Hand-over after the visit to the care-aids supplier.

They lend equipment to people at home and repair it in their own workshop. They want a table-top robot arm that feeds someone who can't use their arms but can move their head and chew. They'd put out 60 a year, and their fitters have ordinary hand tools.

**Use**
- The arm takes solid, bite-size food from four separate dishes, each holding at least 300 ml, and brings it to the user's mouth within 10 s. Rated load at the utensil is 50 g.
- The mouth is 300 to 340 mm above the table and 250 mm behind the food tray's near edge.
- The user mustn't have to pull: the bite is released when the lips touch it.
- The user works it with the chin. The control must adjust by at least 70 mm in depth, height and sideways.

**Table**
- The base may cover 300 mm by 420 mm with its leads plugged in, not counting tray and chin control.
- It stands free, because many tables can't take a clamp. It mustn't tip when 5 N presses down on the utensil, in any position.
- Carers carry it between rooms: 7 kg with everything that goes with it.

**Safety**
- Where moving parts close on each other, fingers need the 25 mm gap of ISO 13854.
- If the power fails, the arm stays where it is. A helper needs a stop button within reach.

**Supply and surroundings**
- Outlets are 100 V, 50/60 Hz. The robot itself runs on 24 V and takes no more than 30 W during a meal.
- Used indoors, splashed with food and wiped with a damp cloth. Whatever touches food comes off for washing without tools.

**Design reasoning**

The bite weighs almost nothing. Three other things size this machine: the arm's own weight, the 5 N on the utensil, and the fingers and face beside it.

**Keeping the bite level on a light arm**

I stand the turret at the base's rear end, beside the tray and toward the user. From there a 180° turn covers all four dishes and the mouth.

An arm with every axis above the turret level is the obvious choice. Stretched out, it puts nearly 6 N m on the shoulder, and its elbow must hold forearm and hand: 9.81 × (0.44 × 0.10 + 0.55 × 0.275 + 0.05 × 0.39) = 2.1 N m. A small worm motor gives 0.7 × 54/17 = 2.2 N m there, so no margin is left. A lift column avoids that, but must carry the wrist up to about 360 mm, so it stands beside the user's face.

So only the shoulder lifts. The elbow axis is upright, and a levelling link inside the 255 mm upper arm keeps it upright. The elbow motor then carries no weight, and the forearm's tilting moment goes into the link. For the shoulder, forearm and hand act as if they hung at the elbow: 1.04 × 9.81 × 0.255 + 0.82 × 9.81 × 0.133 = 3.7 N m, however the elbow is bent. The motor gives 1.7 × 68/24 = 4.8 N m before gear losses.

The link's crank is 24 mm long and stands square to the link at mid-lift. At either end of the lift, 33° away, 24 cos 33° = 20 mm of lever remains. Some 4 N m from forearm and push then makes 200 N in the steel link, or 8 MPa where its eyes leave 6 × 4 mm.

The upper arm's core is a 40 × 15 × 2 mm aluminium tube. The forearm hangs 83 mm to one side and twists it, which a closed section resists well.

Upright wrist and level tilt axes cross under the forearm's tip. The wrist can twist the utensils to cut a soft bite free.

**Drives and bearings**

| Axis | Needs | Motor through its gears |
|---|---|---|
| Turret | 1.5 N m | 1.7 × 80/24 = 5.7 N m, held to 3.1 by its current limit |
| Shoulder | 3.7 N m | 4.8 N m |
| Elbow | 0.055 kg m² × 3.5 rad/s² = 0.2 N m, to reach 40°/s in 0.2 s | 2.2 N m, held to 1.2 by its current limit |
| Wrist | 3 × 0.0855 = 0.26 N m, to cut with 3 N at the upright spoon's tip | 2.2 N m, held to 1.2 by its current limit |
| Tilt | 0.4 N m, to press the tip into food with 2.5 N | 0.15 × 54/17 = 0.48 N m |

The first four have self-locking worms, so the arm stays up without power or brakes. Slip clutches protect their teeth, and absolute encoders behind the clutches still know the arm's place after a slip. A worm motor doesn't fit the hand, so tilt has a 16 mm planetary one.

Elbow, wrist and tilt share one part: a wheel and hollow spindle in a single piece of 42CrMo4, in two 6803 bearings with centres 10 mm apart. At the elbow, 4 N m over 10 mm loads each with 400 N, well inside a static rating near 1.5 kN.

**Taking the bite and giving it back**

A spoon alone leaves the user to scrape the food off. Pivoting tongs hold it, but open sideways against the lips. I put a fork over the spoon and slide it 40 mm along its own stem. It closes on the food, and at the mouth it draws straight back. A 22 mm crank drives it with 0.15/0.022 = 7 N, on a miniature ball guide.

Both utensils are electrodes of a touch sensor, so a lip is felt without any force. Ball detents hold the stems and let go at about 11 N, so they pull out by hand. Near the ends of the stroke the crank can pull with 0.15/(0.022 × cos 65°) = 16 N, so a fork held in the teeth comes out of its socket. Their sockets are keyed, so neither utensil goes into the other's or in upside down. A silicone wiper buttoned to the outside of the hand keeps food out and comes off for washing.

**Staying on the table**

The arm reaches far past the rear feet, toward the user. A clamp is ruled out, and a longer foot would lie over the user's lap. I set the turret's travel round the work, put the feet at the chassis's edges, and put the weight where it holds best. A 4 mm chassis of steel would weigh 2.2 kg, with its middle only 0.17 m inside the rear feet. So it's aluminium, 0.76 kg, which bends three times as far, by my estimate 2 mm at the spoon. Across the nose goes a steel bar of 115 × 25 × 40 mm, 0.9 kg. About 305 mm inside the rear feet, it adds 0.9 × 9.81 × 0.305 = 2.7 N m.

**Making sixty a year**

The covers are many different curved shells, and sixty sets don't justify a mould for each. They are sintered in nylon powder and painted, with 2 mm walls on most and bosses that screw together through the frame. That frame is milled and turned aluminium with laser-cut side plates. Tray and liner are vacuum-formed, which needs draft and round corners. Motors, bearings, ball guide, connectors, stop button and the medical wall adapter are bought, and mains stays in the adapter.

**Leads and assembly**

A 24-core cable, 4 mm thick, runs through the hollow turret, elbow axle and elbow spindle to a board in the forearm. The hand's leads continue through the wrist spindles. The arm cable and the hand's leads are gripped on both sides of the joints they pass, so they twist over a free length and don't pull at a plug. Soft bushes line the bores.

Each spindle is pressed into its first bearing while the far seat is empty, so an anvil can back the inner ring. The far bearing follows. The arm then goes down through the base shell, held 80 mm up, so that gears and plugs are joined in plain view. With the turret covers, the joystick's post and the plugs out, the shell rises the same way for repair.

**Against the hand-over note**

- Dishes: met, about 370 ml each to the brim, where 300 ml is asked.
- 50 g: met. It asks 0.05 × 9.81 × 0.16 = 0.08 N m of the tilt axis, which gives 0.48, and is counted in the shoulder's 3.7 of 4.8 N m.
- Mouth position: met by geometry. As laid out, the tip is 320 mm high and 273 mm behind the tray, 23 mm further than it must reach. The lift covers the whole band.
- 10 s: to be tested. From the closed fork to the mouth the wrist turns 165° to and fro at 60°/s and the turret a last 45° at 40°/s, 165/60 + 45/40 = 3.9 s. The way out to the dish and the grip take about 4 s, and starting and stopping 0.2 s in each of seven moves: 3.9 + 4 + 1.4 = 9.3 s. The cutting twist is 52°; one 60° longer would take 2 × 60/60 = 2 s more, and miss. Whether the short one cuts, and whether the whole trip keeps to 10 s, has to be tested.
- Release at a touch: to be tested. If no touch comes within 10 s, the fork draws back anyway.
- Chin control: met, with 80 mm in depth and 100 mm in height and sideways against 70 mm, in 20 mm steps. Its bracket stands within the arm's reach, so taught paths must keep clear of it.
- Base: met, 266 × 370 mm over the plugs out of 300 × 420 mm, and the leads need some 15 mm more to bend.
- Tipping at 5 N: to be tested. I estimate 5.2 N with the arm stretched toward the user. A steel chassis and an elbow offset of only 66 mm would give 8.4 N; the weight saved takes 2.7 N of that, and the elbow's wider offset 0.5 N. Stretched over the tray, the spoon is 0.63 − 0.137 = 0.49 m outside the feet and the bar only 0.137 m inside them, so that pose still has to be worked out. During a meal the controller keeps the spoon's tip within 0.32 m of the feet, where the 5.2 × 0.515 = 2.7 N m left toward the user stand at least 2.7/0.32 = 8 N. Someone leaning on the stretched arm will still tip it, so the controller folds the arm over its base between meals, raised so that the hand clears the turret.
- 7 kg: to be weighed. The base with its accessories, turret, upper arm, forearm, hand and tray add up to 3.4 + 1.16 + 0.82 + 0.44 + 0.55 + 0.36 = 6.7 kg, which leaves 0.3 kg for the leads, whose weight I haven't added up yet. A steel chassis with a bar of 0.55 kg would make it 7.8 kg. The aluminium saves 1.45 kg and the longer bar takes back 0.35 kg. With the stretched-out spoon 0.5 m outside the rear feet, this costs (1.45 × 0.17 − 0.35 × 0.305) × 9.81/0.5 = 2.7 N at the utensil.
- 25 mm for fingers: missed at the turret's slot, with just 25 mm when the arm is at the bottom of its range but 22 mm if it runs on to its hard stop, so the slot's lip must drop by some 4 mm; a soft tube also fills the opening. Missed between forearm and upper arm, again with 22 mm on the hard stop, which must come in from 181° of bend to 180°. An offset of 66 mm would leave 66 − 28 − 30 = 8 mm when the arm is folded, so the elbow has 25 + 28 + 30 = 83 mm. Missed at the wrist, where the turned hand comes within a few millimetres of the forearm. With the arm folded and low, the hand can also close on the turret and on the upper arm, whose middle is then 90 mm from the wrist's axis, while the hand reaches 94 mm. The hand must hang 25 mm clear of the forearm, and the elbow must stop before the hand comes within 25 mm of the turret or the upper arm. The wrist's bracket, covers and leads, and then reach, weight and tipping, have to be worked out for that. The model that follows has none of these changes yet, and can't be released without them.
- Power failure: met for turret, shoulder, elbow and wrist. Tilt isn't self-locking, so whether the spoon sags is to be tested.
- Stop button: met. It has its own lead and drops a relay that cuts every drive.
- Outlets: met for 100 V, as the adapter takes 100 to 240 V AC; its data sheet must confirm 50/60 Hz. 24 V: met. 30 W: to be tested. Lifting takes about 10 W, but all drives at their current limits would draw 1.9 A, or 47 W, so the controller must also cap the robot's total at 30/24 = 1.25 A.
- Splashes: to be tested. Washing: met, as utensils, wiper, tray and liner come off by hand.
- Hand tools: met for covers, boards and motors. Bearings need a press and slotted anvils, so joints are supplied as spare units with their bearings in.

One risk lies outside the note. Held to 3.1 N m, the elbow could push the spoon forward with 3.1/0.0855 = 36 N. It needs only 0.2 N m to move, so its limit is 1.2 N m, like the wrist's, which leaves 1.2/0.0855 = 14 N. Whether it can go lower has to be tested. The taught point therefore stays short of the lips and the user comes to the spoon. That approach needs testing before anyone eats from it. The shoulder could push harder still as it lifts: its limit is 7.7 N m, of which the arm's weight takes 3.0, and with the arm 34° up and the spoon 48° off its line that makes 4.7/(0.255 × sin 34° × cos 48°) = 49 N. On the last way to the mouth the controller gives it no current, and its worm holds the arm.

design.py (build123d, millimetres) builds the pieces and their assembly, and ends with product, the parts list, where each made piece names the folder of its shop programs. Its other words: bodies: what moves as one, the first standing still; joins: how the copies of a body hold; joints: a tree, each at 0 in the pose drawn; holds_by: the pair that keeps a setting, or hand, or load; loops: pins that close a linkage; couples: gears, screws, belts and cables; cables: drawn only; order: each copy with the way it comes from, and how far; show: about six seconds of the product at work; along: threaded on before the wire is fixed; beside: lies by the product; yearly: how many are made in a year; spec: the ratings, loads, sizes and flows of such a product; drives: what moves each axis; tools: tool points with their payload; tolerances: datums, sizes and fits that matter, by piece. Part 1 of 4:

FILE: design.py
"""A five-axis meal-assistance arm with a spoon-and-fork hand, its tray and its chin joystick."""

import functools
from math import acos, asin, cos, degrees, hypot, pi, radians, sin, tan
from typing import NamedTuple

from build123d import *


# ---------------------------------------------------------------- axes, and the serving pose
HEADING, LIFT, BEND, TWIST, TILT = -39, 34, 132, -90, -10  # turret from +x, upper arm from level, forearm from upper arm, drum from forearm, stems from level
HEADING_RANGE, LIFT_RANGE, BEND_RANGE, TWIST_RANGE = (-150, 30), (-10, 56), (55, 178), (-103, 97)
TILT_RANGE, FORK_STROKE, OVERRUN = (-138, 42), 40, 3  # the hard stops lie OVERRUN degrees past each range
SHOULDER_Z, UPPER_ARM, ELBOW_OFFSET, FOREARM, HAND_DROP = 205, 255, 83, 205, 4  # the offset keeps the folded forearm 25 from the upper arm

# ---------------------------------------------------------------- standard parts
PITCH = {1.6: 0.35, 2: 0.4, 3: 0.5, 4: 0.7}  # ISO 261 coarse
CLEAR = {1.6: 2, 2: 2.4, 3: 3.4, 4: 4.5}  # ISO 273 medium; coarse for M1.6
CAP_HEAD = {1.6: (3, 1.5), 2: (3.8, 1.5), 3: (5.5, 2.5), 4: (7, 3)}  # ISO 4762: head, key
BUTTON_HEAD = {3: (5.7, 1.65, 2), 4: (7.6, 2.2, 2.5)}  # ISO 7380: head, height, key
PAN_HEAD = {2.9: (5.5, 2.4)}  # tapping screws: head, height
THIN_NUT = (8, 13, 4)  # ISO 4035 M8x1: thread, across flats, height
SUNK_HEAD, SUNK_DEPTH = 6.72, 1.86  # ISO 10642 M3
BEARINGS = {6802: (15, 24, 5, 17.9), 6803: (17, 26, 5, 19.9), 6805: (25, 37, 7, 28.8)}  # bore, outside, width, inner ring
CIRCLIPS = {15: (14.3, 1, 2.2), 17: (16.2, 1, 2.3), 25: (23.9, 1.2, 3)}  # DIN 471: groove, thickness, width
END_PLAY, LEAD_IN, PRESS, SLIP, GLUE_GAP, DOWEL_SLIP = 0.1, 0.4, 0.03, 0.02, 0.1, 3.05
SEAT_GRIP, PIN_GRIP = 0.01, 0.02  # a bearing seat is M7; a dowel's hole is reamed under size
PRINT_GAP = 0.3  # round what goes into a printed hole
SENSOR_D, SENSOR_L, MAGNET_D, MAGNET_L, UNIT_PLAY = 4, 10, 3, 2, 0.06
INSERT_D, INSERT_L = 4, 4
CLIP_W, CLIP_T, CLIP_REACH, CLIP_BORE, WIDE_CLIP_BORE = 7, 1, 10, 3.7, 5.4  # P-clips: they squeeze the 4 mm arm cable, and the hand's 6 mm bundle
CLIP_RISE, WIDE_CLIP_RISE = CLIP_BORE / 2 + CLIP_T, WIDE_CLIP_BORE / 2 + CLIP_T
BUSH_WALL, BUSH_GRIP, BUSH_LIP = 1, 0.2, 0.5  # soft bushes line every bore in which leads twist, and stand out over both its rims

# ---------------------------------------------------------------- covers: printed nylon, screwed together through the frame
WALL, SEAM, JOINT_LINE = 2, 0.2, 0.6  # a joint line is as wide as it is deep
BOSS_D, BOSS_SHOULDER, BOSS_HOLE = 7, 10, 7.4
COVER_SCREW, COVER_SCREW_L, COVER_PILOT, COVER_CLEAR, COVER_WELL, COVER_GRIP = 2.9, 13, 2.3, 3.3, 6.2, 4

# ---------------------------------------------------------------- gears and gearmotors
BACKLASH = 0.05  # off each tooth
BIG_MODULE, BIG_PINION, TURRET_TEETH, SECTOR_TEETH, BIG_FACE = 1, 24, 80, 68, 7
SMALL_MODULE, SMALL_PINION, SPINDLE_TEETH, SMALL_FACE = 0.8, 17, 54, 5
TURRET_CENTRES = BIG_MODULE * (TURRET_TEETH + BIG_PINION) / 2
SHOULDER_CENTRES = BIG_MODULE * (SECTOR_TEETH + BIG_PINION) / 2
SMALL_CENTRES = SMALL_MODULE * (SPINDLE_TEETH + SMALL_PINION) / 2
PLATE_T, GEAR_GAP, FLAT = 6, 1, 0.5  # plates that carry a motor; gear to plate; depth of a shaft's flat
PILOT_L, MOTOR_THREAD, ENCODER_L, ANGLE_SENSOR = 1.5, 6, 9, (16, 6)  # the last: the absolute encoder on a worm gear's output shaft
BIG_SHAFT, BIG_SHAFT_L, BIG_PILOT, BIG_HUB, BIG_HUB_L, BIG_PIN = 6, 22.5, 12, 16, 8, 2
BIG_BOX, BIG_BOX_NOSE, BIG_CAN, BIG_MOTOR_L = (46, 32, 21.5), 15, 24.4, 70
BIG_MOTOR_HOLES = [(x, y) for x in (-9, 24) for y in (-9, 9)]
SMALL_SHAFT, SMALL_SHAFT_L, SMALL_PILOT, SMALL_HUB, SMALL_HUB_L, SMALL_PIN = 4, 11.5, 16, 10, 4, 1.5  # the hub ends 1 short of the motor's pilot
BIG_PIN_Z, SMALL_PIN_Z = BIG_FACE + 1 + BIG_HUB_L / 2, SMALL_FACE + SMALL_HUB_L / 2  # cross pins, from a pinion's toothed end
SMALL_BOX, SMALL_BOX_NOSE, SMALL_CAN, SMALL_MOTOR_L = (30, 22, 16), 10, 15.5, 50
SMALL_MOTOR_HOLES = [(14, -7), (14, 7)]
TILT_MOTOR_L, TILT_FLANGE, TILT_MOTOR_HOLES = 38, 1.5, [(0, -11.5), (0, 11.5)]
FORK_MOTOR, FORK_SHAFT, FORK_SHAFT_L, FORK_PILOT, FORK_MOTOR_HOLES = (10, 12, 30), 3, 7, 4, [(0, -4.5), (0, 4.5)]

# ---------------------------------------------------------------- base
FOOT_D, FOOT_H, CHASSIS_T, BASE_WALL = 20, 3, 4, 2.5
DECK = FOOT_H + CHASSIS_T
LEFT, RIGHT, FRONT, REAR, BASE_CORNER = -84, 124, -285, 79, 40
COLLAR_Z, COLLAR_BORE, COLLAR_LIP, COLLAR_LINE_Z, SKIRT_LINE_Z = 110, 97, 4, 101, 13
BASE_ROWS = [  # z, left, right, front, rear, radius of the rear corners and of the front ones
    (FOOT_H, LEFT, RIGHT, FRONT, REAR, BASE_CORNER, BASE_CORNER), (15, LEFT, RIGHT, FRONT, REAR, BASE_CORNER, BASE_CORNER),
    (26, -84, 116, -283, 78, 41, 41), (38, -83, 96, -276, 76, 43, 43), (50, -81, 83, -264, 73, 46, 45), (60, -76, 74, -249, 70, 49, 44),
    (68, -69, 66, -228, 66, 53, 42), (74, -63, 61, -198, 62, 56, 37), (78, -60, 59, -155, 60, 57, 34), (81, -59, 58, -110, 59, 57, 38),
    (85, -58, 57, -76, 58, 56, 47), (95, -56, 56, -58, 56, 55, 54), (COLLAR_Z, -55, 55, -55, 55, 54.5, 54.5)]
SCOOP = [(62, 90), (72, 28), (130, 19), (130, 90)]  # the hollow along the tray's side: x, z
SCOOP_R, SCOOP_BROW = 10, 5
TOE_TIP, TOE_H, TOE_R, TOE_EDGE, DEPTH = 152, 21, 44, 6, 370
NOTCH_X, NOTCH_Z, NOTCH_DEPTH = (-28, 60), 19, 28  # finger hold under the nose
WINDOW_Y, WINDOW_Z = (-238, 4), (10, 30)
SHELL_SCREWS = [(-56, -260), (98, -256), (108, -95), (96, 52), (-36, 62), (-48, -102)]
FEET = [(-70, -240), (137, -232), (137, 40), (108, 70), (-52, 64), (-70, 39)]  # as far out as the chassis goes
WEIGHT, WEIGHT_AT, WEIGHT_SCREW_PITCH, WEIGHT_PIN_PITCH = (115, 25, 40), (0, -240), 30, 56  # the counterweight, across the nose, furthest from the user
WEIGHT_PIN_L, WEIGHT_PIN_OUT, WEIGHT_PIN_HOLE, WEIGHT_THREAD = 12, 3, 11, 8
SERVICE_HOLE, SHELL_CLEAR, SHELL_LIFT = 38, 4, 80  # the shell slides so far up the bare turret, for wiring and service
PANEL_X, PANEL_T, PANEL_R, PANEL_TOP, PANEL_FOOT, SOCKET_Z = -75.5, 1.2, 1.2, 33, 14, 20.5
PANEL_SCREWS = [(-66.5, y) for y in (-164, -52, -2)]
DSUB_Y, JACK_Y, STOP_Y, LAMP_Y, MODE_Y, ROCKER_Y, INLET_Y = -26, -70, -92, -114, -139, -190, -222
DSUB_CUT, DSUB_PITCH, JACK_CUT, LAMP_CUT, MODE_CUT, ROCKER_CUT, ROUND_CUT = (19.5, 11.4), 25, 6, 6, (16, 7), (19.2, 12.9), 8.2  # DE-9, 3.5 mm jack, M8 sockets
SUPPLY, STOP_BOX, STOP_HEAD = (52, 33, 86), (54, 30), (40, 20)  # wall adapter; stop button's box and head: across, high
BOARD, BOARD_AT, BOARD_HOLES, BOARD_T, STANDOFF_D, STANDOFF_L = (104, 80), (10, -164), (96, 72), 1.6, 4.2, 12
BOARD_Z = FOOT_H + STANDOFF_L
BOARD_PLUGS = {"supply": (32, -33), "turret": (-15, 34), "shoulder": (3.5, 34), "arm": (28, 29),
               "joystick": (-46, 22), "switch": (-46, 8.5), "stop": (-45.5, -2), "lamp": (-46, -10.5), "mode": (-46, -19)}
BASE_LANES, BASE_CLIP_Y = (46, 58), -46  # the arm cable and the shoulder's leads are clipped to the chassis at these x
BASE_CLIP_SCREWS = [(BASE_LANES[0] - CLIP_REACH, BASE_CLIP_Y), (BASE_LANES[1] + CLIP_REACH, BASE_CLIP_Y)]

# ---------------------------------------------------------------- turret bearing and drive
HOUSING_D, HOUSING_H, HOUSING_SPIGOT, HOUSING_LOW_SEAT, HOUSING_PCD, HOUSING_WINDOW = 60, 49, 44, 17, 51, 14
HOUSING_TOP, HOUSING_WINDOW_Z = DECK + HOUSING_H, 9
TURRET_SPINDLE_BORE, TURRET_SPINDLE_END, WHEEL_SEAT, TURRET_FLANGE_D, TURRET_FLANGE_T, BLOCK_SPIGOT = 18, 20.5, 28, 48, 4, 22
WHEEL_Z = HOUSING_TOP + GEAR_GAP
BLOCK_Z = WHEEL_Z + BIG_FACE + TURRET_FLANGE_T
BLOCK_SCREWS = [(x, y) for x in (-17, 17) for y in (-8, 8)]
TURRET_PLATE_D, TURRET_PLATE_W, TURRET_MOTOR_WAY, TURRET_STOP_R = 62, 36, -90, 34
TURRET_STOP_FREE = 180 - degrees(asin((TURRET_PLATE_W + 3) / 2 / TURRET_STOP_R)) - (HEADING_RANGE[1] - HEADING_RANGE[0]) / 2 - OVERRUN
TURRET_STOPS = [TURRET_MOTOR_WAY + 180 - sum(HEADING_RANGE) / 2 + side * TURRET_STOP_FREE for side in (-1, 1)]

# ---------------------------------------------------------------- turret
TURRET_D, TURRET_NECK_D, TURRET_NECK_Z, TURRET_BROW, TURRET_TOP, TURRET_GAP = 108, 99, 214, (38, 236), 250, 1
SLOT_W, SLOT_Z, SLOT_BACK = 35, 146, -27  # the slot's lip stays 25 from the lowered arm, as ISO 13854 asks for a finger
YOKE_W, BLOCK_H, CHEEK_SCREW_X, CHEEK_DOWEL_X, CHEEK_R, CHEEK_CLIP = 56, 12, 10.5, 24, 9, (-24, -37)  # the clip's screw, from the shoulder
CHEEK_OUTLINE = [(40, -65), (40, 12), (33, 24), (23, 31), (-19, 31), (-28, -12.5)]  # from the shoulder; in front it follows the cover, and walls off the gears
TURRET_BOSSES = [(21.5, 120), (-21.5, 120), (-21.5, 158)]  # x, z
GUARD_D, GUARD_BORE, GUARD_L, GUARD_AT = 30, 25, 32, (33.5, 157)
FRONT_BACK, FRONT_RIB, FRONT_FINGER, FRONT_SCREWS = 18, (11, 125), 3.5, [(23, 129), (23, 138)]  # the rib: thickness, from z
SECTOR_HALF, SECTOR_HUB, SECTOR_HUB_L, SECTOR_STOP_R = 52, 24, 7, 21
MID_LIFT = sum(LIFT_RANGE) / 2
SECTOR_SLOT, SECTOR_STOP_D, SECTOR_SLOT_W = [90 + side * (LIFT_RANGE[1] - MID_LIFT + OVERRUN) for side in (-1, 1)], 4, 4.6
SECTOR_Y = SLOT_W / 2 + PLATE_T + GEAR_GAP
SECTOR_PIN_Y = SECTOR_Y + BIG_FACE + SECTOR_HUB_L / 2
SHAFT_BODY, SHAFT_FLANGE, SHAFT_FLANGE_T, SHAFT_PCD = 17.5, 36, 4, 27
SHAFT_DOWEL = (SHAFT_PCD / 2, 0)

# ---------------------------------------------------------------- upper arm: x along it from the shoulder, y to the elbow's side
ARM_W, ARM_TOP, ARM_BOTTOM, ARM_EDGE, ARM_END = 56, 40, -24, 12, 259
NECK_W, NECK_EDGE, NECK_TAPER, ROOT_R, ROOT_OPEN = 33, 3, (56, 84), 29, (142, 250)
ARM_SCREWS = (66, 160, 208)
TUBE_H, TUBE_W, TUBE_WALL, TUBE_Y = 40, 15, 2, -2
TUBE_FACE = TUBE_Y + TUBE_W
ARM_BOSS, ARM_BOSS_HOLE, ARM_BOSS_COLLAR, ARM_BOSS_Z, ARM_CLIPS = 9, 9.5, 13, -14, (105, 184)
HUB_D, HUB_END, HUB_FLANGE, HUB_FLANGE_T, HUB_BOND, HUB_SINK = 28, 23, 34, 3, 0.04, 1
AXLE_CLIP_Y = TUBE_Y + HUB_SINK
CRANK, CRANK_WAY, CRANK_T, CRANK_Y, CRANK_HUB, CRANK_HEX = 24, MID_LIFT + 90, 5, -8.5, 25, 13  # the levelling parallelogram
LINK_T, LINK_W, LINK_EYE, LINK_Y, BUSH_D, PIN_D, PIN_SHANK, PIN_COLLAR, PIN_GROOVE, E_CLIP_T = 4, 9, 14, -13, 8, 5, 7, 9, 4, 0.7
LINK_PLAY = 0.4  # under the clips, for a link of plate as rolled
AXLE_BORE, AXLE_FLANGE, AXLE_FLANGE_Y, AXLE_SLOT, AXLE_SCREW_X = 10, 38, (24, 32), 2, 12.5
TONGUE_D, TONGUE_T, TONGUE_NECK, TONGUE_POCKET, TONGUE_FLOOR, TONGUE_DUCT, TONGUE_DUCT_Z = 54, 14, 32, 42, 5, 9, -1.2
TONGUE_L = ELBOW_OFFSET - AXLE_FLANGE_Y[1] + AXLE_SLOT
TONGUE_DUCT_L = TONGUE_L - TONGUE_POCKET / 2 + 1

# ---------------------------------------------------------------- the joint that elbow, wrist and hand share
SPINDLE_BORE, SPINDLE_SHOULDER, SPINDLE_SPIGOT_L, SPINDLE_END, SPINDLE_PCD = 12, 19.5, 3, 24, 28
SPINDLE_DOWEL = (0, SPINDLE_PCD / 2)
STOP_R, STOP_D, STOP_L, ELBOW_STOPS, WRIST_STOPS, MAGNET_WAY, SENSOR_WAY = 17.8, 2.5, 8, (244, 349), (349, 17), 180, 45
JOINT_HUB, JOINT_H, JOINT_W, JOINT_L, JOINT_FAN, JOINT_SCREW_X, JOINT_DOWEL_X = 31, 15, 40, 52, 59, (28, 41), (21, 48)
PLATE_RISE = SMALL_FACE + GEAR_GAP

# ---------------------------------------------------------------- forearm: x along it from the elbow, z from the tongue's middle
FORE_W, FORE_TOP_EDGE, FORE_LOW_EDGE, FORE_HEEL, FORE_FLOOR = 60, 11, 6, -22, 31
FORE_TOP = [(-36, 17), (0, 44), (40, 61), (100, 73), (160, 74), (205, 69), (241, 55)]
FORE_UNDER = [(14, FORE_HEEL), (48, -5), (80, 13), (115, 26), (156, FORE_FLOOR)]
FORE_SLOT, FORE_SLOT_WAYS, FORE_LINES_Z = 16, (56, 258), (-15, 13)
FORE_BOSSES = [(54, 48), (130, 40)]
SIDE_T, SIDE_OUTLINE = 2, [(16, 10), (60, 10), (95, 25), (130, 32), (188, 36), (188, 58), (150, 66), (95, 66), (45, 55), (16, 38)]
FORE_BOARD, FORE_BOARD_AT, FORE_BOARD_PITCH, FORE_STANDOFF_L = (60, 26), (93, 50), 54, 6
FORE_PLUGS = {"arm": (0, 8.5), "elbow": (-11, 0), "wrist": (10.5, 0),
              "fork": (-22.5, -8.5), "fork home": (-10.5, -8.5), "touch": (-0.5, -8.5), "tilt home": (9, -8.5), "tilt": (21, -8.5)}  # on the board, whose y points down
FORE_CLIPS, CLIP_POST_L = [(44, 48), (142, 43)], 32  # the posts for the clips of the arm cable and the hand's leads
ELBOW_WHEEL_Z, WRIST_WHEEL_Z = TONGUE_T / 2, FORE_FLOOR + WALL + 1

# ---------------------------------------------------------------- wrist: from where its two axes cross, x along the drum
WRIST_R, WRIST_NOSE_W, WRIST_BOTTOM, WRIST_EDGE, WRIST_FACE = 30, 50, -27, 19, 31
WRIST_TOP = FORE_FLOOR + HAND_DROP - 1
SPACER_D, SPACER_T, BRACKET_T, BRACKET_R, HAND_WHEEL_Z, HAND_WHEEL_CLOCK = 36, 7, 3, 3, 35, 135
BRACKET_TOP, BRACKET_SIDE = WRIST_WHEEL_Z + HAND_DROP - SPACER_T, HAND_WHEEL_Z - SPACER_T
WRIST_BOSSES = [(-17, 14), (2, -17)]  # x, z
WRIST_SEAL, SEAL_RECESS = (35.3, 43, 2.4), 0.6  # foam washers, stretched onto the spacers and squeezed to 1.6: bore, across, thick

# ---------------------------------------------------------------- hand: z along the drum, y toward the spoon's tip, x down when the stems are level
DRUM_D, DRUM_BORE, DRUM_Z, DRUM_EDGE, DRUM_LINE_Z, DRUM_SCREW_Z, DRUM_SCREW_WAY = 80, 75.6, (37, 94), 3, 90, 61, -90
CAP_Z, CAP_BEVEL, CAP_SCREWS = 32, 3, [(-9, -30), (-9, 30)]
DRUM_MOUTH, CAP_BORE = 77.3, 73  # the cap's spigot plugs the drum's mouth
CAP_RING, CAP_RING_Z, CAP_GROOVE = (75, 1.5), 39, 2  # the O-ring's bore and cord, squeezed by 23%; the width of its groove
HAND_PLATE_Z, HAND_PLATE_D, HAND_LIGHTENING = HAND_WHEEL_Z + PLATE_RISE, 75, [(5, -28.5), (5, 28.5), (-21, -20)]
FRAME_Z, FRAME_T, FRAME_D, FRAME_LEGS, FRAME_TOP, FRAME_WALL_X = 65, 3, 74.8, [(25, -20), (25, 20), (-19, 28)], 91, (18, 21)
FRAME_FACE = FRAME_Z + FRAME_T
FORK_CRANK, FORK_CRANK_T, FORK_CRANK_HUB, FORK_PIN, FORK_MAGNET_R = 22, 4, 10, 2, 14
FORK_SWING = degrees(asin(FORK_STROKE / 2 / FORK_CRANK))
RAIL, RAIL_X, RAIL_PITCH, CARRIAGE, CARRIAGE_GAP, CARRIAGE_PITCH, CARRIAGE_THREAD = (7, 62, 4.8), 9, 45, (17, 22.5, 8), 1.5, (12, 8), 2.5  # ball guide, size 7
HOLDER_Y, HOLDER_Z, HOLDER_DECK, HOLDER_ARM = (-13, 11), (73, 91), 79.6, (-22, 4)  # from the carriage's middle; the arm: its end, half its width
LEAD_CLAMP, LEAD_RIB_Z, LEAD_GAP = (25, 30), 63.6, 0.8  # a silicone ring (bore, across), and the frame's rib that presses the leads into it
TOUCH, TOUCH_AT = (15, 11, 3), (-6, 24)
CONTACT_D, CONTACT_L, CONTACT_COLLAR, CONTACT_TAIL, CONTACT_Y = 2, 15, 3, 4, 33.8


class Stem(NamedTuple):
    """A utensil's stem: where its underside and heel lie, and the tongue to one side that lets it into its own socket only, and only one way up."""
    x: float
    heel: float
    width: float
    tongue_w: float
    tongue_l: float
    detent_y: float

    @property
    def detent(self):
        return (self.tongue_w - self.width) / 2, self.detent_y


SPOON_STEM, FORK_STEM = Stem(9, 16, 8, 4.5, 10, 20), Stem(-7, HOLDER_Y[0], 7, 5.5, 14, -3)  # the fork's y counts from the carriage
UTENSIL_Z, STEM_T, DETENT_D, FUNNEL_L, FUNNEL_ANGLE = 85.5, 1.5, 2, 3, 30
PLUNGER_D, PLUNGER_L, PLUNGER_BALL, PLUNGER_GAP = 4, 5, 3, 0.4
SPOON_TIP, BOWL_L, BOWL_W, BOWL_DEPTH = 160, 44, 27, 5
SPOON_KNEE, SPOON_NECK, SPOON_CRANK, BOWL_RISE, SPOON_BEND_R = 48, 108, 5, 18, 8  # the stem drops and the bowl rises at these angles
FORK_KNEE, FORK_DIP, FORK_HEAD_W, TINE_L, TINE_GAP = 100, 5, 18, 18, 2.4
WIPER_Y, WIPER_T, WIPER_X, WIPER_W, WIPER_GRIP, WIPER_RIM = 41, 1.5, (-17.5, 18), 12, 0.3, 1.2
WIPER_STUDS, STUD_D, STUD_HEAD = (-13.5, 14), 2.8, 4

# ---------------------------------------------------------------- tray
TRAY, TRAY_H, TRAY_WALL, TRAY_R, TRAY_EDGE, TRAY_DRAFT, TRAY_AT = 240, 45, 2.5, 7, 4.5, 2, (245, -95)
LINER, LINER_H, LINER_T, CELL, CELL_RIB, CELL_R, CELL_DRAFT = 231, 35, 1.2, 108, 6, 12, 5
TRAY_FOOT_D, TRAY_FEET, PEG_D, PEG_H, PEG_HOLE_D, PEG_HOLES = 10, (216, 216), 5, 4, 5.5, [(-110.5, -85), (-110.5, 85)]
LOCATOR_W, LOCATOR_T, LOCATOR_SCREW_X, LOCATOR_PIP_X, LOCATOR_PIP = 14, 2.5, -21, -32, 4  # from the peg

# ---------------------------------------------------------------- joystick and its bracket
POST_AT, POST_D, POST_TOP = (76, 176), 7, 166
POST_FOOT, POST_LEG, POST_STEPS = 13, 198, range(-2, 4)  # the post's leg slides in the base, from 20 back to 60 toward the user
POST_SOCKET, POST_SOCKET_Y, POST_SOCKET_BOLTS, POST_SCREW_L = (25, 32, 15), 54, [(-8, -10), (8, 10)], 12
BAR_GAP, BAR_FOOT, BAR_Z, BAR_L, BAR_R = 12, 46, 207, 196, 14
CLAMP_D, CLAMP_L, CLAMP_Z, LARGE_KNOB, SMALL_KNOB, KNOB_H, ROD_CAP = 15, 36, 140, (24, 12), (18, 16), 10, (10, 14)  # knobs: across, stud
STICK_X, STICK_TILT, STICK_CLAMP_Z, STICK_PIVOT, STICK_FLAT = 169, 30, (-16, 22), 13, 5.5
CASE_W, CASE_R, CASE_Z, CASE_LINE_Z, CASE_SCREW_X, CASE_SCREW_Z = 28, 3, (6, 44), 34, 7.5, 39
UNIT_W, UNIT_H, STICK_L, STICK_D, STICK_TIP, BOOT_D, BOOT_Z = 23.6, 22, 63, 8, 12, 17, (7, 19)
RELIEF_D, RELIEF_AT, UNIT_THREAD = 7, (3, 15), 5  # the lead leaves by the case's back, at x, z, clear of the bar at every index
DOG, DIMPLE, DIMPLE_PITCH = (2.5, 1.2), (2.6, 1.5), 20  # each screw's point locks in a dimple of its rod: across, deep
INDEX_D, INDEX_HOLE, INDEX_R, INDEX_WAYS = 2, (2.1, 3), 6, (-30, 0, 30)  # the case's pin and its holes in the clamp
POST_SCREWS = [(POST_AT[0], POST_SOCKET_Y + side * DIMPLE_PITCH / 2) for side in (-1, 1)]
POST_BOLTS = [(POST_AT[0] + x, POST_SOCKET_Y + y) for x, y in POST_SOCKET_BOLTS]


# ================================================================ features that many pieces share
ON_BASE = (Align.CENTER, Align.CENTER, Align.MIN)
CUT = Mode.SUBTRACT
X, Y, Z = Vector(1, 0, 0), Vector(0, 1, 0), Vector(0, 0, 1)


def at(point, z_dir=Z, x_dir=None):
    """A place whose z axis points along z_dir."""
    return Plane(origin=point, x_dir=x_dir, z_dir=z_dir).location


def polar(radius, angle):
    return radius * cos(radians(angle)), radius * sin(radians(angle))


def cross(pcd, start=45):
    """Four places on a pitch circle."""
    return [polar(pcd / 2, start + 90 * k) for k in range(4)]


def grid(centre, span):
    return [(centre[0] + i * span[0] / 2, centre[1] + j * span[1] / 2) for i in (-1, 1) for j in (-1, 1)]


def level(points, z):
    return [(x, y, z) for x, y in points]


def disc(d, z0, z1, mode=Mode.ADD):
    with Locations((0, 0, z0)):
        Cylinder(d / 2, z1 - z0, align=ON_BASE, mode=mode)


def block(x, y, z, mode=Mode.ADD):
    with Locations((x[0], y[0], z[0])):
        Box(x[1] - x[0], y[1] - y[0], z[1] - z[0], align=Align.MIN, mode=mode)


def both(size, centre=0):
    return centre - size / 2, centre + size / 2


def drilled(d, depth):
    """A blind hole down from the current place, with the drill's point."""
    disc(d, -depth, 0, CUT)
    with Locations(at((0, 0, -depth), -Z)):
        Cone(d / 2, 0, d / 2 / tan(radians(59)), align=ON_BASE, mode=CUT)


def tapped(d, depth):
    """A blind thread down from the current place; its core hole goes three pitches deeper."""
    disc(d, -depth, 0, CUT)
    drilled(d - PITCH[d], depth + 3 * PITCH[d])


def counterbored(d, depth):
    """A clearance hole down from the current place, with room for a cap screw's head."""
    disc(CLEAR[d], -depth, 0, CUT)
    disc(CAP_HEAD[d][0] + 0.5, -d - 0.2, 0, CUT)


def lead_in(builder, *rims, size=LEAD_IN):
    """Chamfers the round edges about the z axis that are given as (diameter, z)."""
    circles = builder.edges().filter_by(GeomType.CIRCLE)
    chamfer([e for e in circles for d, z in rims if abs(2 * e.radius - d) < 0.005 and (e.arc_center - Vector(0, 0, z)).length < 0.005], size)


def bearing_seat(builder, number, z, way, sink=0):
    """A bearing's seat with its lead-in, from the face at z; the bearing lies sink below that face."""
    _, outside, width, _ = BEARINGS[number]
    disc(outside - SEAT_GRIP, *sorted((z, z + way * (width + sink))), CUT)
    lead_in(builder, (outside - SEAT_GRIP, z))


def circlip_groove(shaft, z, way):
    """The DIN 471 groove that begins at a bearing's face at z, END_PLAY wider than the circlip."""
    groove, thickness, _ = CIRCLIPS[shaft]
    z0, z1 = sorted((z, z + way * (thickness + END_PLAY)))
    disc(shaft + 1, z0, z1, CUT)
    disc(groove, z0, z1)


def joint_line(d, z):
    """A groove round a barrel of that diameter."""
    with BuildSketch(Plane.XY.offset(z), mode=Mode.PRIVATE) as ring:
        Circle(d / 2 + WALL)
        Circle(d / 2 - JOINT_LINE, mode=CUT)
    extrude(ring.sketch, JOINT_LINE, mode=CUT)


def gear_outline(module, teeth):
    """An involute spur gear, 20 degrees, with a tooth on +x."""
    pitch = module * teeth / 2
    base, root, tip = pitch * cos(radians(20)), pitch - 1.25 * module, pitch + module
    involute = lambda r: tan(acos(min(base / r, 1))) - acos(min(base / r, 1))
    half = lambda r: degrees((pi * module / 2 - BACKLASH) / (2 * pitch) + involute(pitch) - involute(r))
    start, edges = max(base, root), []
    for k in range(teeth):
        point = lambda r, side, turn=k: polar(r, 360 * turn / teeth + side * half(r))
        for side in (-1, 1):
            edges.append(Edge.make_three_point_arc(*(point(r, side) for r in (start, (start + tip) / 2, tip))))
            if root < start:
                edges.append(Edge.make_line(point(root, side), point(start, side)))
        edges.append(Edge.make_three_point_arc(point(tip, -1), point(tip, 0), point(tip, 1)))
        edges.append(Edge.make_line(point(root, 1), point(root, -1, k + 1)))
    return Face(Wire(edges))


def meshed(wheel_angle, toward, wheel_teeth, pinion_teeth):
    """How a pinion is turned that lies in the direction toward from its wheel's centre."""
    return toward + 180 + (180 - (wheel_angle - toward) * wheel_teeth) / pinion_teeth


def fan(radius, start, end):
    """A sector about the origin, anticlockwise from start to end."""
    with BuildSketch(mode=Mode.PRIVATE) as sketch:
        with BuildLine():
            Polyline(polar(radius, start), (0, 0), polar(radius, end))
            CenterArc((0, 0), radius, start, end - start)
        make_face()
    return sketch.sketch


def screw_well(depth):
    """Room for a cover screw that goes down through the boss whose foot is at the current place."""
    disc(COVER_CLEAR, 0, COVER_GRIP, CUT)
    disc(COVER_WELL, COVER_GRIP, depth, CUT)


def screw_pilot():
    disc(COVER_PILOT, COVER_GRIP - COVER_SCREW_L - 2, 0, CUT)


# ================================================================ base
def toe_outline(inner, outer, inset):
    """A toe that embraces the tray, between the tray's edge and the base's end."""
    way = 1 if outer > inner else -1
    with BuildSketch(mode=Mode.PRIVATE) as sketch:
        with Locations(((NOTCH_X[1] + TOE_TIP) / 2, (inner + outer) / 2)):
            Rectangle(TOE_TIP - NOTCH_X[1] - 2 * inset, abs(outer - inner) - 2 * inset)
        near, far = sketch.vertices().group_by(Axis.X)[-1].sort_by(Axis.Y)[::way]
        fillet(far, TOE_R - inset)
        fillet(sketch.vertices().sort_by_distance(near)[0], 2 * TOE_EDGE - inset)
    return sketch.sketch


TOES = [(TRAY_AT[1] - TRAY / 2 - 1, FRONT - 1), (TRAY_AT[1] + TRAY / 2 + 1, FRONT - 1 + DEPTH)]


def base_section(z, left, right, front, rear, rear_r, front_r, inset):
    """A level slice of the base: four corner arcs and their tangents. Toward the top it narrows to the nose and closes in on the collar."""
    east, west, north, south = right - rear_r, left + rear_r, rear - rear_r, front + front_r
    lean = degrees(asin((rear_r - front_r) / (north - south)))
    with BuildSketch(Plane.XY.offset(z - inset), mode=Mode.PRIVATE) as section:
        with BuildLine():
            arcs = [CenterArc((east, north), rear_r - inset, -lean, 90 + lean), CenterArc((west, north), rear_r - inset, 90, 90 + lean),
                    CenterArc((west, south), front_r - inset, 180 + lean, 90 - lean), CenterArc((east, south), front_r - inset, 270, 90 - lean)]
            for arc, following in zip(arcs, arcs[1:] + arcs[:1]):
                Line(arc @ 1, following @ 0)
        make_face()
    return section.sketch


@functools.cache
def base_skin(inset):
    """The base as one solid, or with an inset the room inside it."""
    with BuildPart() as skin:
        loft([base_section(*row, inset) for row in BASE_ROWS])
        with BuildSketch(Plane.XZ) as scoop, Locations((-inset, -inset)):
            Polygon(*SCOOP, align=None)
            fillet(scoop.vertices().sort_by_distance(SCOOP[1])[0], SCOOP_R + inset)
        extrude(amount=REAR - FRONT, both=True, mode=CUT)
        flank = skin.faces().filter_by(GeomType.PLANE).sort_by(lambda face: face.normal_at().X)[-1]
        fillet(flank.edges().filter_by(GeomType.BSPLINE), SCOOP_BROW - inset)
        for inner, outer in TOES:
            with BuildPart() as toe:
                extrude(Pos(0, 0, FOOT_H - inset) * toe_outline(inner, outer, inset), TOE_H - FOOT_H)
                rim = toe.edges().group_by(Axis.Z)[-1]
                fillet(rim - rim.sort_by(Axis.X)[:1], TOE_EDGE - inset)
    return skin.part


def make_base_shell():
    sides = (NOTCH_X[0] - BASE_WALL, NOTCH_X[1] + BASE_WALL)
    with BuildPart() as room:
        add(base_skin(BASE_WALL))
        block(sides, (FRONT - 5, FRONT + NOTCH_DEPTH + BASE_WALL), (-1, NOTCH_Z + BASE_WALL), CUT)
        block((LEFT - 5, PANEL_X - 0.5), (WINDOW_Y[0] - BASE_WALL, WINDOW_Y[1] + BASE_WALL), (DECK + 0.5, WINDOW_Z[1] + BASE_WALL), CUT)
        with Locations(*SHELL_SCREWS):
            disc(BOSS_SHOULDER, DECK, COLLAR_Z, CUT)
    with BuildPart() as shell:
        add(base_skin(0))
        add(room.part, mode=CUT)
        disc(COLLAR_BORE + 2 * WALL, COLLAR_Z - 1, COLLAR_Z + COLLAR_LIP)  # labyrinth under the turret covers
        disc(COLLAR_BORE, COLLAR_Z - 2 * BASE_WALL, COLLAR_Z + COLLAR_LIP, CUT)
        block(NOTCH_X, (FRONT - 5, FRONT + NOTCH_DEPTH), (0, NOTCH_Z), CUT)
        block((LEFT - 5, PANEL_X), WINDOW_Y, WINDOW_Z, CUT)
        block((LEFT + BASE_WALL, PANEL_X), WINDOW_Y, (DECK, WINDOW_Z[1]), CUT)
        with BuildSketch(Plane.XY.offset(SKIRT_LINE_Z)):
            Rectangle(2 * DEPTH, 2 * DEPTH)
            add([base_section(JOINT_LINE, *BASE_ROWS[0][1:], JOINT_LINE), *[toe_outline(*toe, JOINT_LINE) for toe in TOES]], mode=CUT)
        extrude(amount=JOINT_LINE, mode=CUT)
        joint_line(2 * BASE_ROWS[-1][2] + 1, COLLAR_LINE_Z)
        with Locations(at((POST_AT[0], POST_SOCKET_Y, POST_FOOT), Y)):
            disc(POST_D + 1, 0, REAR, CUT)
        with Locations(*POST_SCREWS):
            disc(CLEAR[4], POST_FOOT, COLLAR_Z, CUT)
        with Locations(*[at((x, y, DECK), -Z) for x, y in SHELL_SCREWS]):
            screw_pilot()
    return shell.part


# ================================================================ turret covers
@functools.cache
def turret_skin(inset):
    with BuildPart() as skin:
        with BuildSketch(Plane.XZ):
            with BuildLine():
                foot, neck = (TURRET_D / 2 - inset, COLLAR_Z + TURRET_GAP - inset), (TURRET_NECK_D / 2 - inset, TURRET_NECK_Z)
                top = (0, TURRET_TOP - inset)
                Polyline(top, (0, foot[1]), foot, neck)
                Spline(neck, (TURRET_BROW[0] - 0.7 * inset, TURRET_BROW[1] - 0.7 * inset), top, tangents=(Vector(neck) - Vector(foot), -X))
            make_face()
        revolve(axis=Axis.Z)
    return skin.part


def turret_half(side):
    """The cover on the +y or -y side, slotted for the upper arm and the front panel."""
    cheek = SLOT_W / 2 + PLATE_T
    places = [at((x, side * cheek, z), side * Y) for x, z in TURRET_BOSSES]
    with BuildPart() as room:
        add(turret_skin(WALL))
        with Locations(*places):
            disc(BOSS_SHOULDER, 0, TURRET_D, CUT)
    with BuildPart() as cover:
        add(turret_skin(0))
        split(bisect_by=Plane((0, side * SEAM / 2, 0), z_dir=side * Y))
        add(room.part, mode=CUT)
        block((SLOT_BACK, TURRET_D), both(SLOT_W), (TURRET_NECK_Z, TURRET_TOP + 1), CUT)
        block((0, TURRET_D), both(SLOT_W), (COLLAR_Z, TURRET_NECK_Z), CUT)
        if side > 0:
            with Locations(*places):
                screw_well(TURRET_D)
        else:
            with Locations(*[at((x, cheek - SEAM, z), Y) for x, z in TURRET_BOSSES]):
                disc(BOSS_D, -2 * cheek, 0)
                screw_pilot()
    return cover.part


def make_left_turret_cover():
    return turret_half(1)


def make_right_turret_cover():
    return turret_half(-1)


def make_turret_front():
    """The guard lies on its shelf, on a finger that passes through it."""
    (thickness, low), side, shelf = FRONT_RIB, SEAM - SLOT_W / 2, GUARD_AT[1] - GUARD_D / 2
    floor = GUARD_AT[1] - GUARD_BORE / 2
    with BuildPart() as room:
        add(turret_skin(WALL))
        block((FRONT_BACK, TURRET_D), (-SLOT_W, -SLOT_W / 2 + thickness), (low, shelf), CUT)
        block((FRONT_BACK, TURRET_D), both(2 * SLOT_W), (shelf - WALL, shelf), CUT)
    with BuildPart() as front:
        add(turret_skin(0))
        block((FRONT_BACK, TURRET_D), both(SLOT_W - 2 * SEAM), (COLLAR_Z, SLOT_Z), Mode.INTERSECT)
        add(room.part, mode=CUT)
        with BuildSketch(Plane.XZ.offset(-side)):
            with Locations(GUARD_AT):
                Circle(GUARD_BORE / 2)
            with Locations((GUARD_AT[0], floor)):
                Rectangle(GUARD_BORE / 2, 2 * FRONT_FINGER, mode=Mode.INTERSECT)
        extrude(amount=WALL - SLOT_W)
        block(both(GUARD_BORE / 2, GUARD_AT[0]), (side, side + WALL), (shelf, floor + FRONT_FINGER))
        with Locations(*[at((x, -SLOT_W / 2, z), -Y) for x, z in FRONT_SCREWS]):
            disc(BOSS_D, -SEAM, 0)
            screw_pilot()
    return front.part


def make_shoulder_guard():
    """The drum in the turret's slot: a soft tube, which keeps fingers out and goes flat at about 10 N under one that the arm catches."""
    with BuildPart() as guard:
        disc(GUARD_D, 0, GUARD_L)
        Hole(GUARD_BORE / 2)
    return guard.part


# ================================================================ upper-arm covers
@functools.cache
def arm_skin(inset):
    middle, height = (ARM_TOP + ARM_BOTTOM) / 2, ARM_TOP - ARM_BOTTOM - 2 * inset
    with BuildPart() as skin:
        with BuildSketch(Plane.XZ):
            SlotCenterPoint((ARM_END / 2, middle), (ARM_END, middle), height)
        extrude(amount=ARM_W / 2 - inset, both=True)
        fillet(skin.edges().filter_by(Axis.Y, reverse=True), ARM_EDGE - inset)
        split(bisect_by=Plane.YZ.offset(NECK_TAPER[1]))
        for step in range(5):
            blend = (1 - cos(pi * step / 4)) / 2
            with BuildSketch(Plane.YZ.offset(NECK_TAPER[0] + (NECK_TAPER[1] - NECK_TAPER[0]) * step / 4)), Locations((0, middle)):
                RectangleRounded(NECK_W + (ARM_W - NECK_W) * blend - 2 * inset, height, NECK_EDGE + (ARM_EDGE - NECK_EDGE) * blend - inset)
        loft()
        with BuildSketch(Plane.YZ), Locations((0, middle)):
            RectangleRounded(NECK_W - 2 * inset, height, NECK_EDGE - inset)
        extrude(amount=NECK_TAPER[0])
        with BuildPart(Plane.XZ) as brow:
            Cylinder(ARM_TOP - inset, NECK_W - 2 * inset)
            fillet(brow.edges().filter_by(GeomType.CIRCLE), NECK_EDGE - inset)
            split(bisect_by=Plane.YZ, keep=Keep.BOTTOM)
            split(bisect_by=Plane.XY)
        with BuildPart(Plane.XZ):
            Cylinder(ROOT_R - inset, NECK_W - 2 * inset)
    return skin.part


def arm_half(side):
    """The top or bottom cover, parted through both pivots, open behind the shoulder for the harness."""
    screws = [(x, TUBE_Y + TUBE_W / 2) for x in ARM_SCREWS]
    with BuildPart() as cover:
        add(arm_skin(0))
        add(arm_skin(WALL), mode=CUT)
        split(bisect_by=Plane((0, 0, side * SEAM / 2), z_dir=side * Z))
        extrude(Plane.XZ * fan(ARM_TOP + 5, *ROOT_OPEN), ARM_W, both=True, mode=CUT)
        with Locations(at((0, 0, 0), Y)):
            disc(SHAFT_FLANGE + 2, -ARM_W, ARM_W, CUT)
            if side > 0:
                disc(2 * CRANK + PIN_COLLAR + 3, -ARM_W, 0, CUT)
        with Locations(at((UPPER_ARM, 0, 0), Y)):
            disc(AXLE_FLANGE + 2, 0, ARM_W, CUT)
        if side > 0:
            with Locations(*screws):
                disc(ARM_BOSS_COLLAR, TUBE_H / 2, ARM_TOP - WALL / 2)
                disc(ARM_BOSS, ARM_BOSS_Z + SEAM, TUBE_H / 2)
            with Locations(*[at((x, y, ARM_BOSS_Z + SEAM), -Z) for x, y in screws]):
                screw_pilot()
        else:
            with Locations(*screws):
                disc(ARM_BOSS_COLLAR, ARM_BOTTOM + WALL / 2, -TUBE_H / 2)
                disc(ARM_BOSS, -TUBE_H / 2, ARM_BOSS_Z)
            with Locations(*[at((x, y, ARM_BOSS_Z), -Z) for x, y in screws]):
                screw_well(TUBE_H)
    return cover.part


def make_upper_arm_top_cover():
    return arm_half(1)


def make_upper_arm_bottom_cover():
    return arm_half(-1)


# ================================================================ forearm covers
def parallel(points, inset):
    """Points that lie inset to the right of a smooth curve through the given ones."""
    curve = Edge.make_spline(points)
    return [Vector(p) + curve.tangent_at(Vector(p)).cross(Z) * inset for p in points]


@functools.cache
def forearm_skin(inset):
    with BuildPart() as skin:
        with BuildSketch(Plane.XY.offset(2 * FORE_HEEL)):
            SlotCenterPoint((FOREARM / 2, 0), (FOREARM, 0), FORE_W - 2 * inset)
        extrude(amount=FOREARM)
        with BuildSketch(Plane.XZ.offset(-FORE_W)):
            with BuildLine():
                top = parallel(FORE_TOP, inset)
                heel, floor = FORE_HEEL + inset, FORE_FLOOR + inset
                under = [(FORE_UNDER[0][0], heel), *parallel(FORE_UNDER, -inset)[1:-1], (FORE_UNDER[-1][0], floor)]
                Spline(*top)
                Spline(*under, tangents=(X, X))
                Polyline(top[0], (top[0].X, heel), under[0])
                Polyline(under[-1], (top[-1].X, floor), top[-1])
            make_face()
        extrude(amount=2 * FORE_W, mode=Mode.INTERSECT)
        fillet(skin.faces().sort_by(Axis.Z)[-1].edges(), FORE_TOP_EDGE - inset)
        under = [f for f in skin.faces() if f.normal_at().Z < -0.5]
        fillet([e for f in under for e in f.edges() if e.geom_type != GeomType.LINE or abs((e % 0).Y) < 0.5], FORE_LOW_EDGE - inset)
    return skin.part


def forearm_half(side):
    plate = JOINT_W / 2 + SIDE_T
    places = [at((x, side * plate, z), side * Y) for x, z in FORE_BOSSES]
    with BuildPart() as cover:
        add(forearm_skin(0))
        add(forearm_skin(WALL), mode=CUT)
        split(bisect_by=Plane((0, side * SEAM / 2, 0), z_dir=side * Y))
        extrude(fan(FORE_W, *FORE_SLOT_WAYS), FORE_SLOT / 2, both=True, mode=CUT)
        with BuildSketch(*[Plane.XY.offset(z) for z in FORE_LINES_Z]):  # joint lines round the elbow's barrel, above and below its slot
            add(fan(FORE_W, 90, 270))
            Circle(FORE_W / 2 - JOINT_LINE, mode=CUT)
        extrude(amount=JOINT_LINE, dir=Z, mode=CUT)
        with Locations((FOREARM, 0)):
            disc(SPACER_D + 2, FORE_FLOOR - 1, WRIST_WHEEL_Z, CUT)
        with Locations(*places):
            disc(BOSS_SHOULDER, 0, FORE_W / 2 - plate - WALL / 2)
            if side > 0:
                screw_well(FORE_W)
        if side < 0:
            with Locations(*[at((x, plate - SEAM, z), Y) for x, z in FORE_BOSSES]):
                disc(BOSS_D, -2 * plate, 0)
                screw_pilot()
    return cover.part


def make_left_forearm_cover():
    return forearm_half(1)


def make_right_forearm_cover():
    return forearm_half(-1)

# ================================================================ wrist and hand covers
@functools.cache
def wrist_skin(inset):
    with BuildPart() as skin:
        with BuildSketch(Plane.XY.offset(WRIST_BOTTOM + inset)):
            with BuildLine():
                lean = degrees(asin((WRIST_R - WRIST_NOSE_W / 2) / WRIST_FACE))
                back = CenterArc((0, 0), WRIST_R - inset, 90 - lean, 180 + 2 * lean)
                Polyline(back @ 0, back @ 0 - (back % 0) * 2 * WRIST_FACE, back @ 1 + (back % 1) * 2 * WRIST_FACE, back @ 1)
            make_face()
        extrude(amount=WRIST_TOP - WRIST_BOTTOM - 2 * inset)
        fillet(skin.edges().group_by(Axis.Z)[0].sort_by(Axis.X)[:-1], WRIST_EDGE - inset - 1)
        split(bisect_by=Plane.YZ.offset(WRIST_FACE - inset), keep=Keep.BOTTOM)
    return skin.part


def wrist_half(side):
    """The halves close round both spacers, which locate them."""
    with BuildPart() as room:
        add(wrist_skin(WALL))
        with Locations(*[at((x, 0, z), Y) for x, z in WRIST_BOSSES]):
            disc(BOSS_SHOULDER, -2 * WRIST_R, 2 * WRIST_R, CUT)
    with BuildPart() as cover:
        add(wrist_skin(0))
        add(room.part, mode=CUT)
        split(bisect_by=Plane((0, 0, 0), z_dir=side * Y))
        with Locations(at((0, 0, WRIST_TOP)), at((WRIST_FACE, 0, 0), X)):
            disc(SPACER_D + PRINT_GAP, -2 * WALL, 0, CUT)
            disc(WRIST_SEAL[1] + PRINT_GAP, -SEAL_RECESS, 0, CUT)
        with Locations(*[at((x, 0, z), Y) for x, z in WRIST_BOSSES]):
            if side > 0:
                screw_well(2 * WRIST_R)
            else:
                screw_pilot()
    return cover.part


def make_front_wrist_cover():
    return wrist_half(1)


def make_back_wrist_cover():
    return wrist_half(-1)


def wiper_outline(grown=0):
    with BuildSketch(mode=Mode.PRIVATE) as outline, Locations((sum(WIPER_X) / 2, 0)):
        RectangleRounded(WIPER_X[1] - WIPER_X[0] + 2 * grown, WIPER_W + 2 * grown, 3 + grown)
    return outline.sketch


def make_hand_drum():
    seat, shoulder, stud_l = Plane.XZ.offset(-WIPER_Y - WIPER_RIM), HAND_PLATE_Z + PRINT_GAP, WIPER_T - WIPER_GRIP
    with BuildPart() as drum:
        disc(DRUM_D, *DRUM_Z)
        fillet(drum.edges().sort_by(Axis.Z)[-1], DRUM_EDGE)
        joint_line(DRUM_D, DRUM_LINE_Z)
        with BuildSketch(seat), Locations((0, UTENSIL_Z)):  # the wiper's seat, whose rim squeezes it all round
            add(wiper_outline(WIPER_RIM))
        extrude(amount=WIPER_Y / 2)
        with BuildSketch(seat), Locations((0, UTENSIL_Z)):
            add(wiper_outline(-WIPER_GRIP))
        extrude(amount=WIPER_RIM, mode=CUT)
        disc(DRUM_BORE, DRUM_Z[0], DRUM_Z[1] - WALL, CUT)
        disc(DRUM_MOUTH, DRUM_Z[0], shoulder, CUT)
        lead_in(drum, (DRUM_MOUTH, DRUM_Z[0]), (DRUM_BORE, shoulder))
        for stem in (SPOON_STEM, FORK_STEM):
            block(both(STEM_T + 1.5, stem.x - STEM_T / 2), (0, DRUM_D), both(stem.width + 1, UTENSIL_Z), CUT)
        with Locations(*[at((x, WIPER_Y, UTENSIL_Z), Y) for x in WIPER_STUDS]):  # their heads press the wiper onto its seat
            disc(STUD_D, 0, stud_l)
            with Locations((0, 0, stud_l)):
                Cone(STUD_HEAD / 2, STUD_D / 2 - PRINT_GAP, WIPER_T, align=ON_BASE)
        with Locations(DRUM_SCREW):
            CounterSinkHole(CLEAR[3] / 2, SUNK_HEAD / 2, 2 * WALL, 90)
    return drum.part


DRUM_SCREW = at((*polar(DRUM_D / 2, DRUM_SCREW_WAY), DRUM_SCREW_Z), polar(1, DRUM_SCREW_WAY))


def make_hand_cap():
    """The drum slides over the O-ring on its spigot."""
    floor, top = CAP_Z + WALL, HAND_PLATE_Z - END_PLAY
    with BuildPart() as cap:
        disc(DRUM_D, CAP_Z, DRUM_Z[0] - SEAM)
        lead_in(cap, (DRUM_D, CAP_Z), size=CAP_BEVEL)
        disc(DRUM_MOUTH - PRINT_GAP, DRUM_Z[0] - SEAM, top)
        disc(DRUM_D, *both(CAP_GROOVE, CAP_RING_Z), CUT)
        disc(CAP_RING[0], floor, top)
        disc(CAP_BORE, floor, top, CUT)
        lead_in(cap, (CAP_BORE, floor), size=CAP_BEVEL / 2)
        Hole(SPACER_D / 2 + 1)
        with Locations(*CAP_SCREWS):
            disc(BOSS_D, floor, HAND_PLATE_Z)
            disc(COVER_PILOT, CAP_Z + 1, HAND_PLATE_Z, CUT)
    return cap.part


# ================================================================ base: chassis, counterweight and socket panel
def make_chassis():
    """Carries all that is in the base."""
    gap = BASE_WALL + 0.6
    with BuildPart() as chassis:
        with BuildSketch():
            with Locations(((LEFT + RIGHT) / 2, (FRONT + REAR) / 2)):
                RectangleRounded(RIGHT - LEFT - 2 * gap, REAR - FRONT - 2 * gap, BASE_CORNER - gap)
            add([toe_outline(*toe, gap) for toe in TOES])
            with Locations((sum(NOTCH_X) / 2, FRONT)):
                RectangleRounded(NOTCH_X[1] - NOTCH_X[0] + 2 * gap + 2, 2 * (NOTCH_DEPTH + gap + 1), 2, mode=CUT)
        extrude(amount=CHASSIS_T)
        Hole(SERVICE_HOLE / 2)
        for places, d in ((cross(HOUSING_PCD) + POST_BOLTS + WEIGHT_SCREWS, CLEAR[4]), (SHELL_SCREWS, SHELL_CLEAR), (PANEL_SCREWS + LOCATOR_SCREWS + BASE_CLIP_SCREWS, 3),
                          (grid(BOARD_AT, BOARD_HOLES), STANDOFF_D), (LOCATOR_PIPS, LOCATOR_PIP + PRINT_GAP), (WEIGHT_PINS, CLEAR[3])):
            with Locations(*places):
                Hole(d / 2)
    return chassis.part


def make_counterweight():
    """A length of flat bar on edge in the base's nose, against the arm's reach. Two pins locate it, and two screws hold it from below."""
    with BuildPart() as weight:
        Box(*WEIGHT, align=ON_BASE)
        with Locations(*[at((x, 0, 0), -Z) for x in both(WEIGHT_SCREW_PITCH)]):
            tapped(4, WEIGHT_THREAD)
        with Locations(*[at((x, 0, 0), -Z) for x in both(WEIGHT_PIN_PITCH)]):
            drilled(3 - PIN_GRIP, WEIGHT_PIN_HOLE)
    return weight.part


WEIGHT_SCREWS, WEIGHT_PINS = ([(x, WEIGHT_AT[1]) for x in both(pitch, WEIGHT_AT[0])] for pitch in (WEIGHT_SCREW_PITCH, WEIGHT_PIN_PITCH))


def make_tray_locator():
    """Reaches from under the chassis to a hole in the tray's floor; z = 0 is the chassis's underside."""
    with BuildPart() as locator:
        with BuildSketch():
            SlotCenterPoint((LOCATOR_PIP_X / 2, 0), (0, 0), LOCATOR_W)
        extrude(amount=-LOCATOR_T)
        for x, d in ((0, PEG_D), (LOCATOR_PIP_X, LOCATOR_PIP)):
            with Locations((x, 0)):
                disc(d, 0, PEG_H)
        chamfer(locator.edges().group_by(Axis.Z)[-1], 1)
        with Locations(at((LOCATOR_SCREW_X, 0, -LOCATOR_T), -Z)):
            CounterSinkHole(CLEAR[3] / 2, SUNK_HEAD / 2, 2 * LOCATOR_T, 90)
    return locator.part


PEGS = [(TRAY_AT[0] + x, TRAY_AT[1] + y) for x, y in PEG_HOLES]
LOCATOR_SCREWS, LOCATOR_PIPS = ([(x + dx, y) for x, y in PEGS] for dx in (LOCATOR_SCREW_X, LOCATOR_PIP_X))
PANEL_Y = (WINDOW_Y[0] - BASE_WALL, WINDOW_Y[1] + BASE_WALL)
DSUB_SCREWS = [DSUB_Y + side * DSUB_PITCH / 2 for side in (-1, 1)]


def socket(y, depth=0):
    """A place on the panel's face: z points out of the base, x runs along the panel."""
    return at((PANEL_X + depth, y, SOCKET_Z), -X, Y)


def make_socket_panel():
    with BuildPart() as panel:
        with BuildSketch(Plane.XZ.offset(-PANEL_Y[0])) as section:
            with Locations((PANEL_X, DECK)):
                Rectangle(PANEL_T, PANEL_TOP - DECK, align=Align.MIN)
                Rectangle(PANEL_FOOT, PANEL_T, align=Align.MIN)
            fillet(section.vertices().sort_by_distance((PANEL_X, DECK))[0], PANEL_R + PANEL_T)
            fillet(section.vertices().sort_by_distance((PANEL_X + PANEL_T, DECK + PANEL_T))[0], PANEL_R)
        extrude(amount=PANEL_Y[0] - PANEL_Y[1])
        for y, size in ((DSUB_Y, DSUB_CUT), (MODE_Y, MODE_CUT), (ROCKER_Y, ROCKER_CUT)):
            with Locations(socket(y)):
                Box(*size, 4 * PANEL_T, mode=CUT)
        for ys, d in (([JACK_Y], JACK_CUT), ([STOP_Y, INLET_Y], ROUND_CUT), ([LAMP_Y], LAMP_CUT), (DSUB_SCREWS, CLEAR[3] - 0.2)):
            with Locations(*map(socket, ys)):
                disc(d, -2 * PANEL_T, 1, CUT)
        with Locations(*PANEL_SCREWS):
            disc(CLEAR[3], DECK, DECK + PANEL_T, CUT)
    return panel.part


def make_main_board():
    with BuildPart() as board:
        with BuildSketch():
            RectangleRounded(*BOARD, 2)
        extrude(amount=BOARD_T)
        with Locations(*grid((0, 0), BOARD_HOLES)):
            Hole(3.2 / 2)
    return board.part


# ================================================================ turret bearing and drive
def make_turret_housing():
    seat, step = BEARINGS[6805][1], HOUSING_H - PLATE_T
    with BuildPart() as housing:
        disc(HOUSING_D, 0, step)
        disc(HOUSING_SPIGOT - SLIP, step, HOUSING_H)
        disc(seat - 4, 0, HOUSING_H, CUT)
        disc(seat + 2, 0, HOUSING_LOW_SEAT, CUT)
        bearing_seat(housing, 6805, HOUSING_H, -1)
        bearing_seat(housing, 6805, HOUSING_LOW_SEAT, 1)
        lead_in(housing, (HOUSING_SPIGOT - SLIP, HOUSING_H), (HOUSING_D, 0), (HOUSING_D, step))
        with Locations(*[at(p, -Z) for p in level(cross(HOUSING_PCD), 0)]):
            tapped(4, 8)
        with Locations(*level(cross(HOUSING_PCD), step)):
            tapped(3, 7)
        with Locations(at((0, 0, HOUSING_WINDOW_Z), X)):
            disc(HOUSING_WINDOW, 0, HOUSING_D, CUT)
    return housing.part


def make_turret_motor_plate():
    """Sits on the housing's spigot; the stop pins of the turret wheel meet its flanks."""
    with BuildPart() as plate:
        with BuildSketch() as outline:
            Circle(TURRET_PLATE_D / 2)
            RectangleRounded(TURRET_CENTRES + BIG_BOX[0] - BIG_BOX_NOSE, TURRET_PLATE_W, 4, align=(Align.MIN, Align.CENTER))
            fillet(outline.vertices().filter_by(lambda v: v.X > 1 and abs(hypot(v.X, v.Y) - TURRET_PLATE_D / 2) < 0.01 and abs(v.Y) > 1), 2.2)
        extrude(amount=PLATE_T)
        Hole(HOUSING_SPIGOT / 2)
        with Locations((TURRET_CENTRES, 0)):
            Hole(BIG_PILOT / 2)
        with Locations(*level(cross(HOUSING_PCD) + TURRET_MOTOR_SCREWS, PLATE_T)):
            counterbored(3, PLATE_T)
    return plate.part


TURRET_MOTOR_SCREWS = [(TURRET_CENTRES + x, y) for x, y in BIG_MOTOR_HOLES]
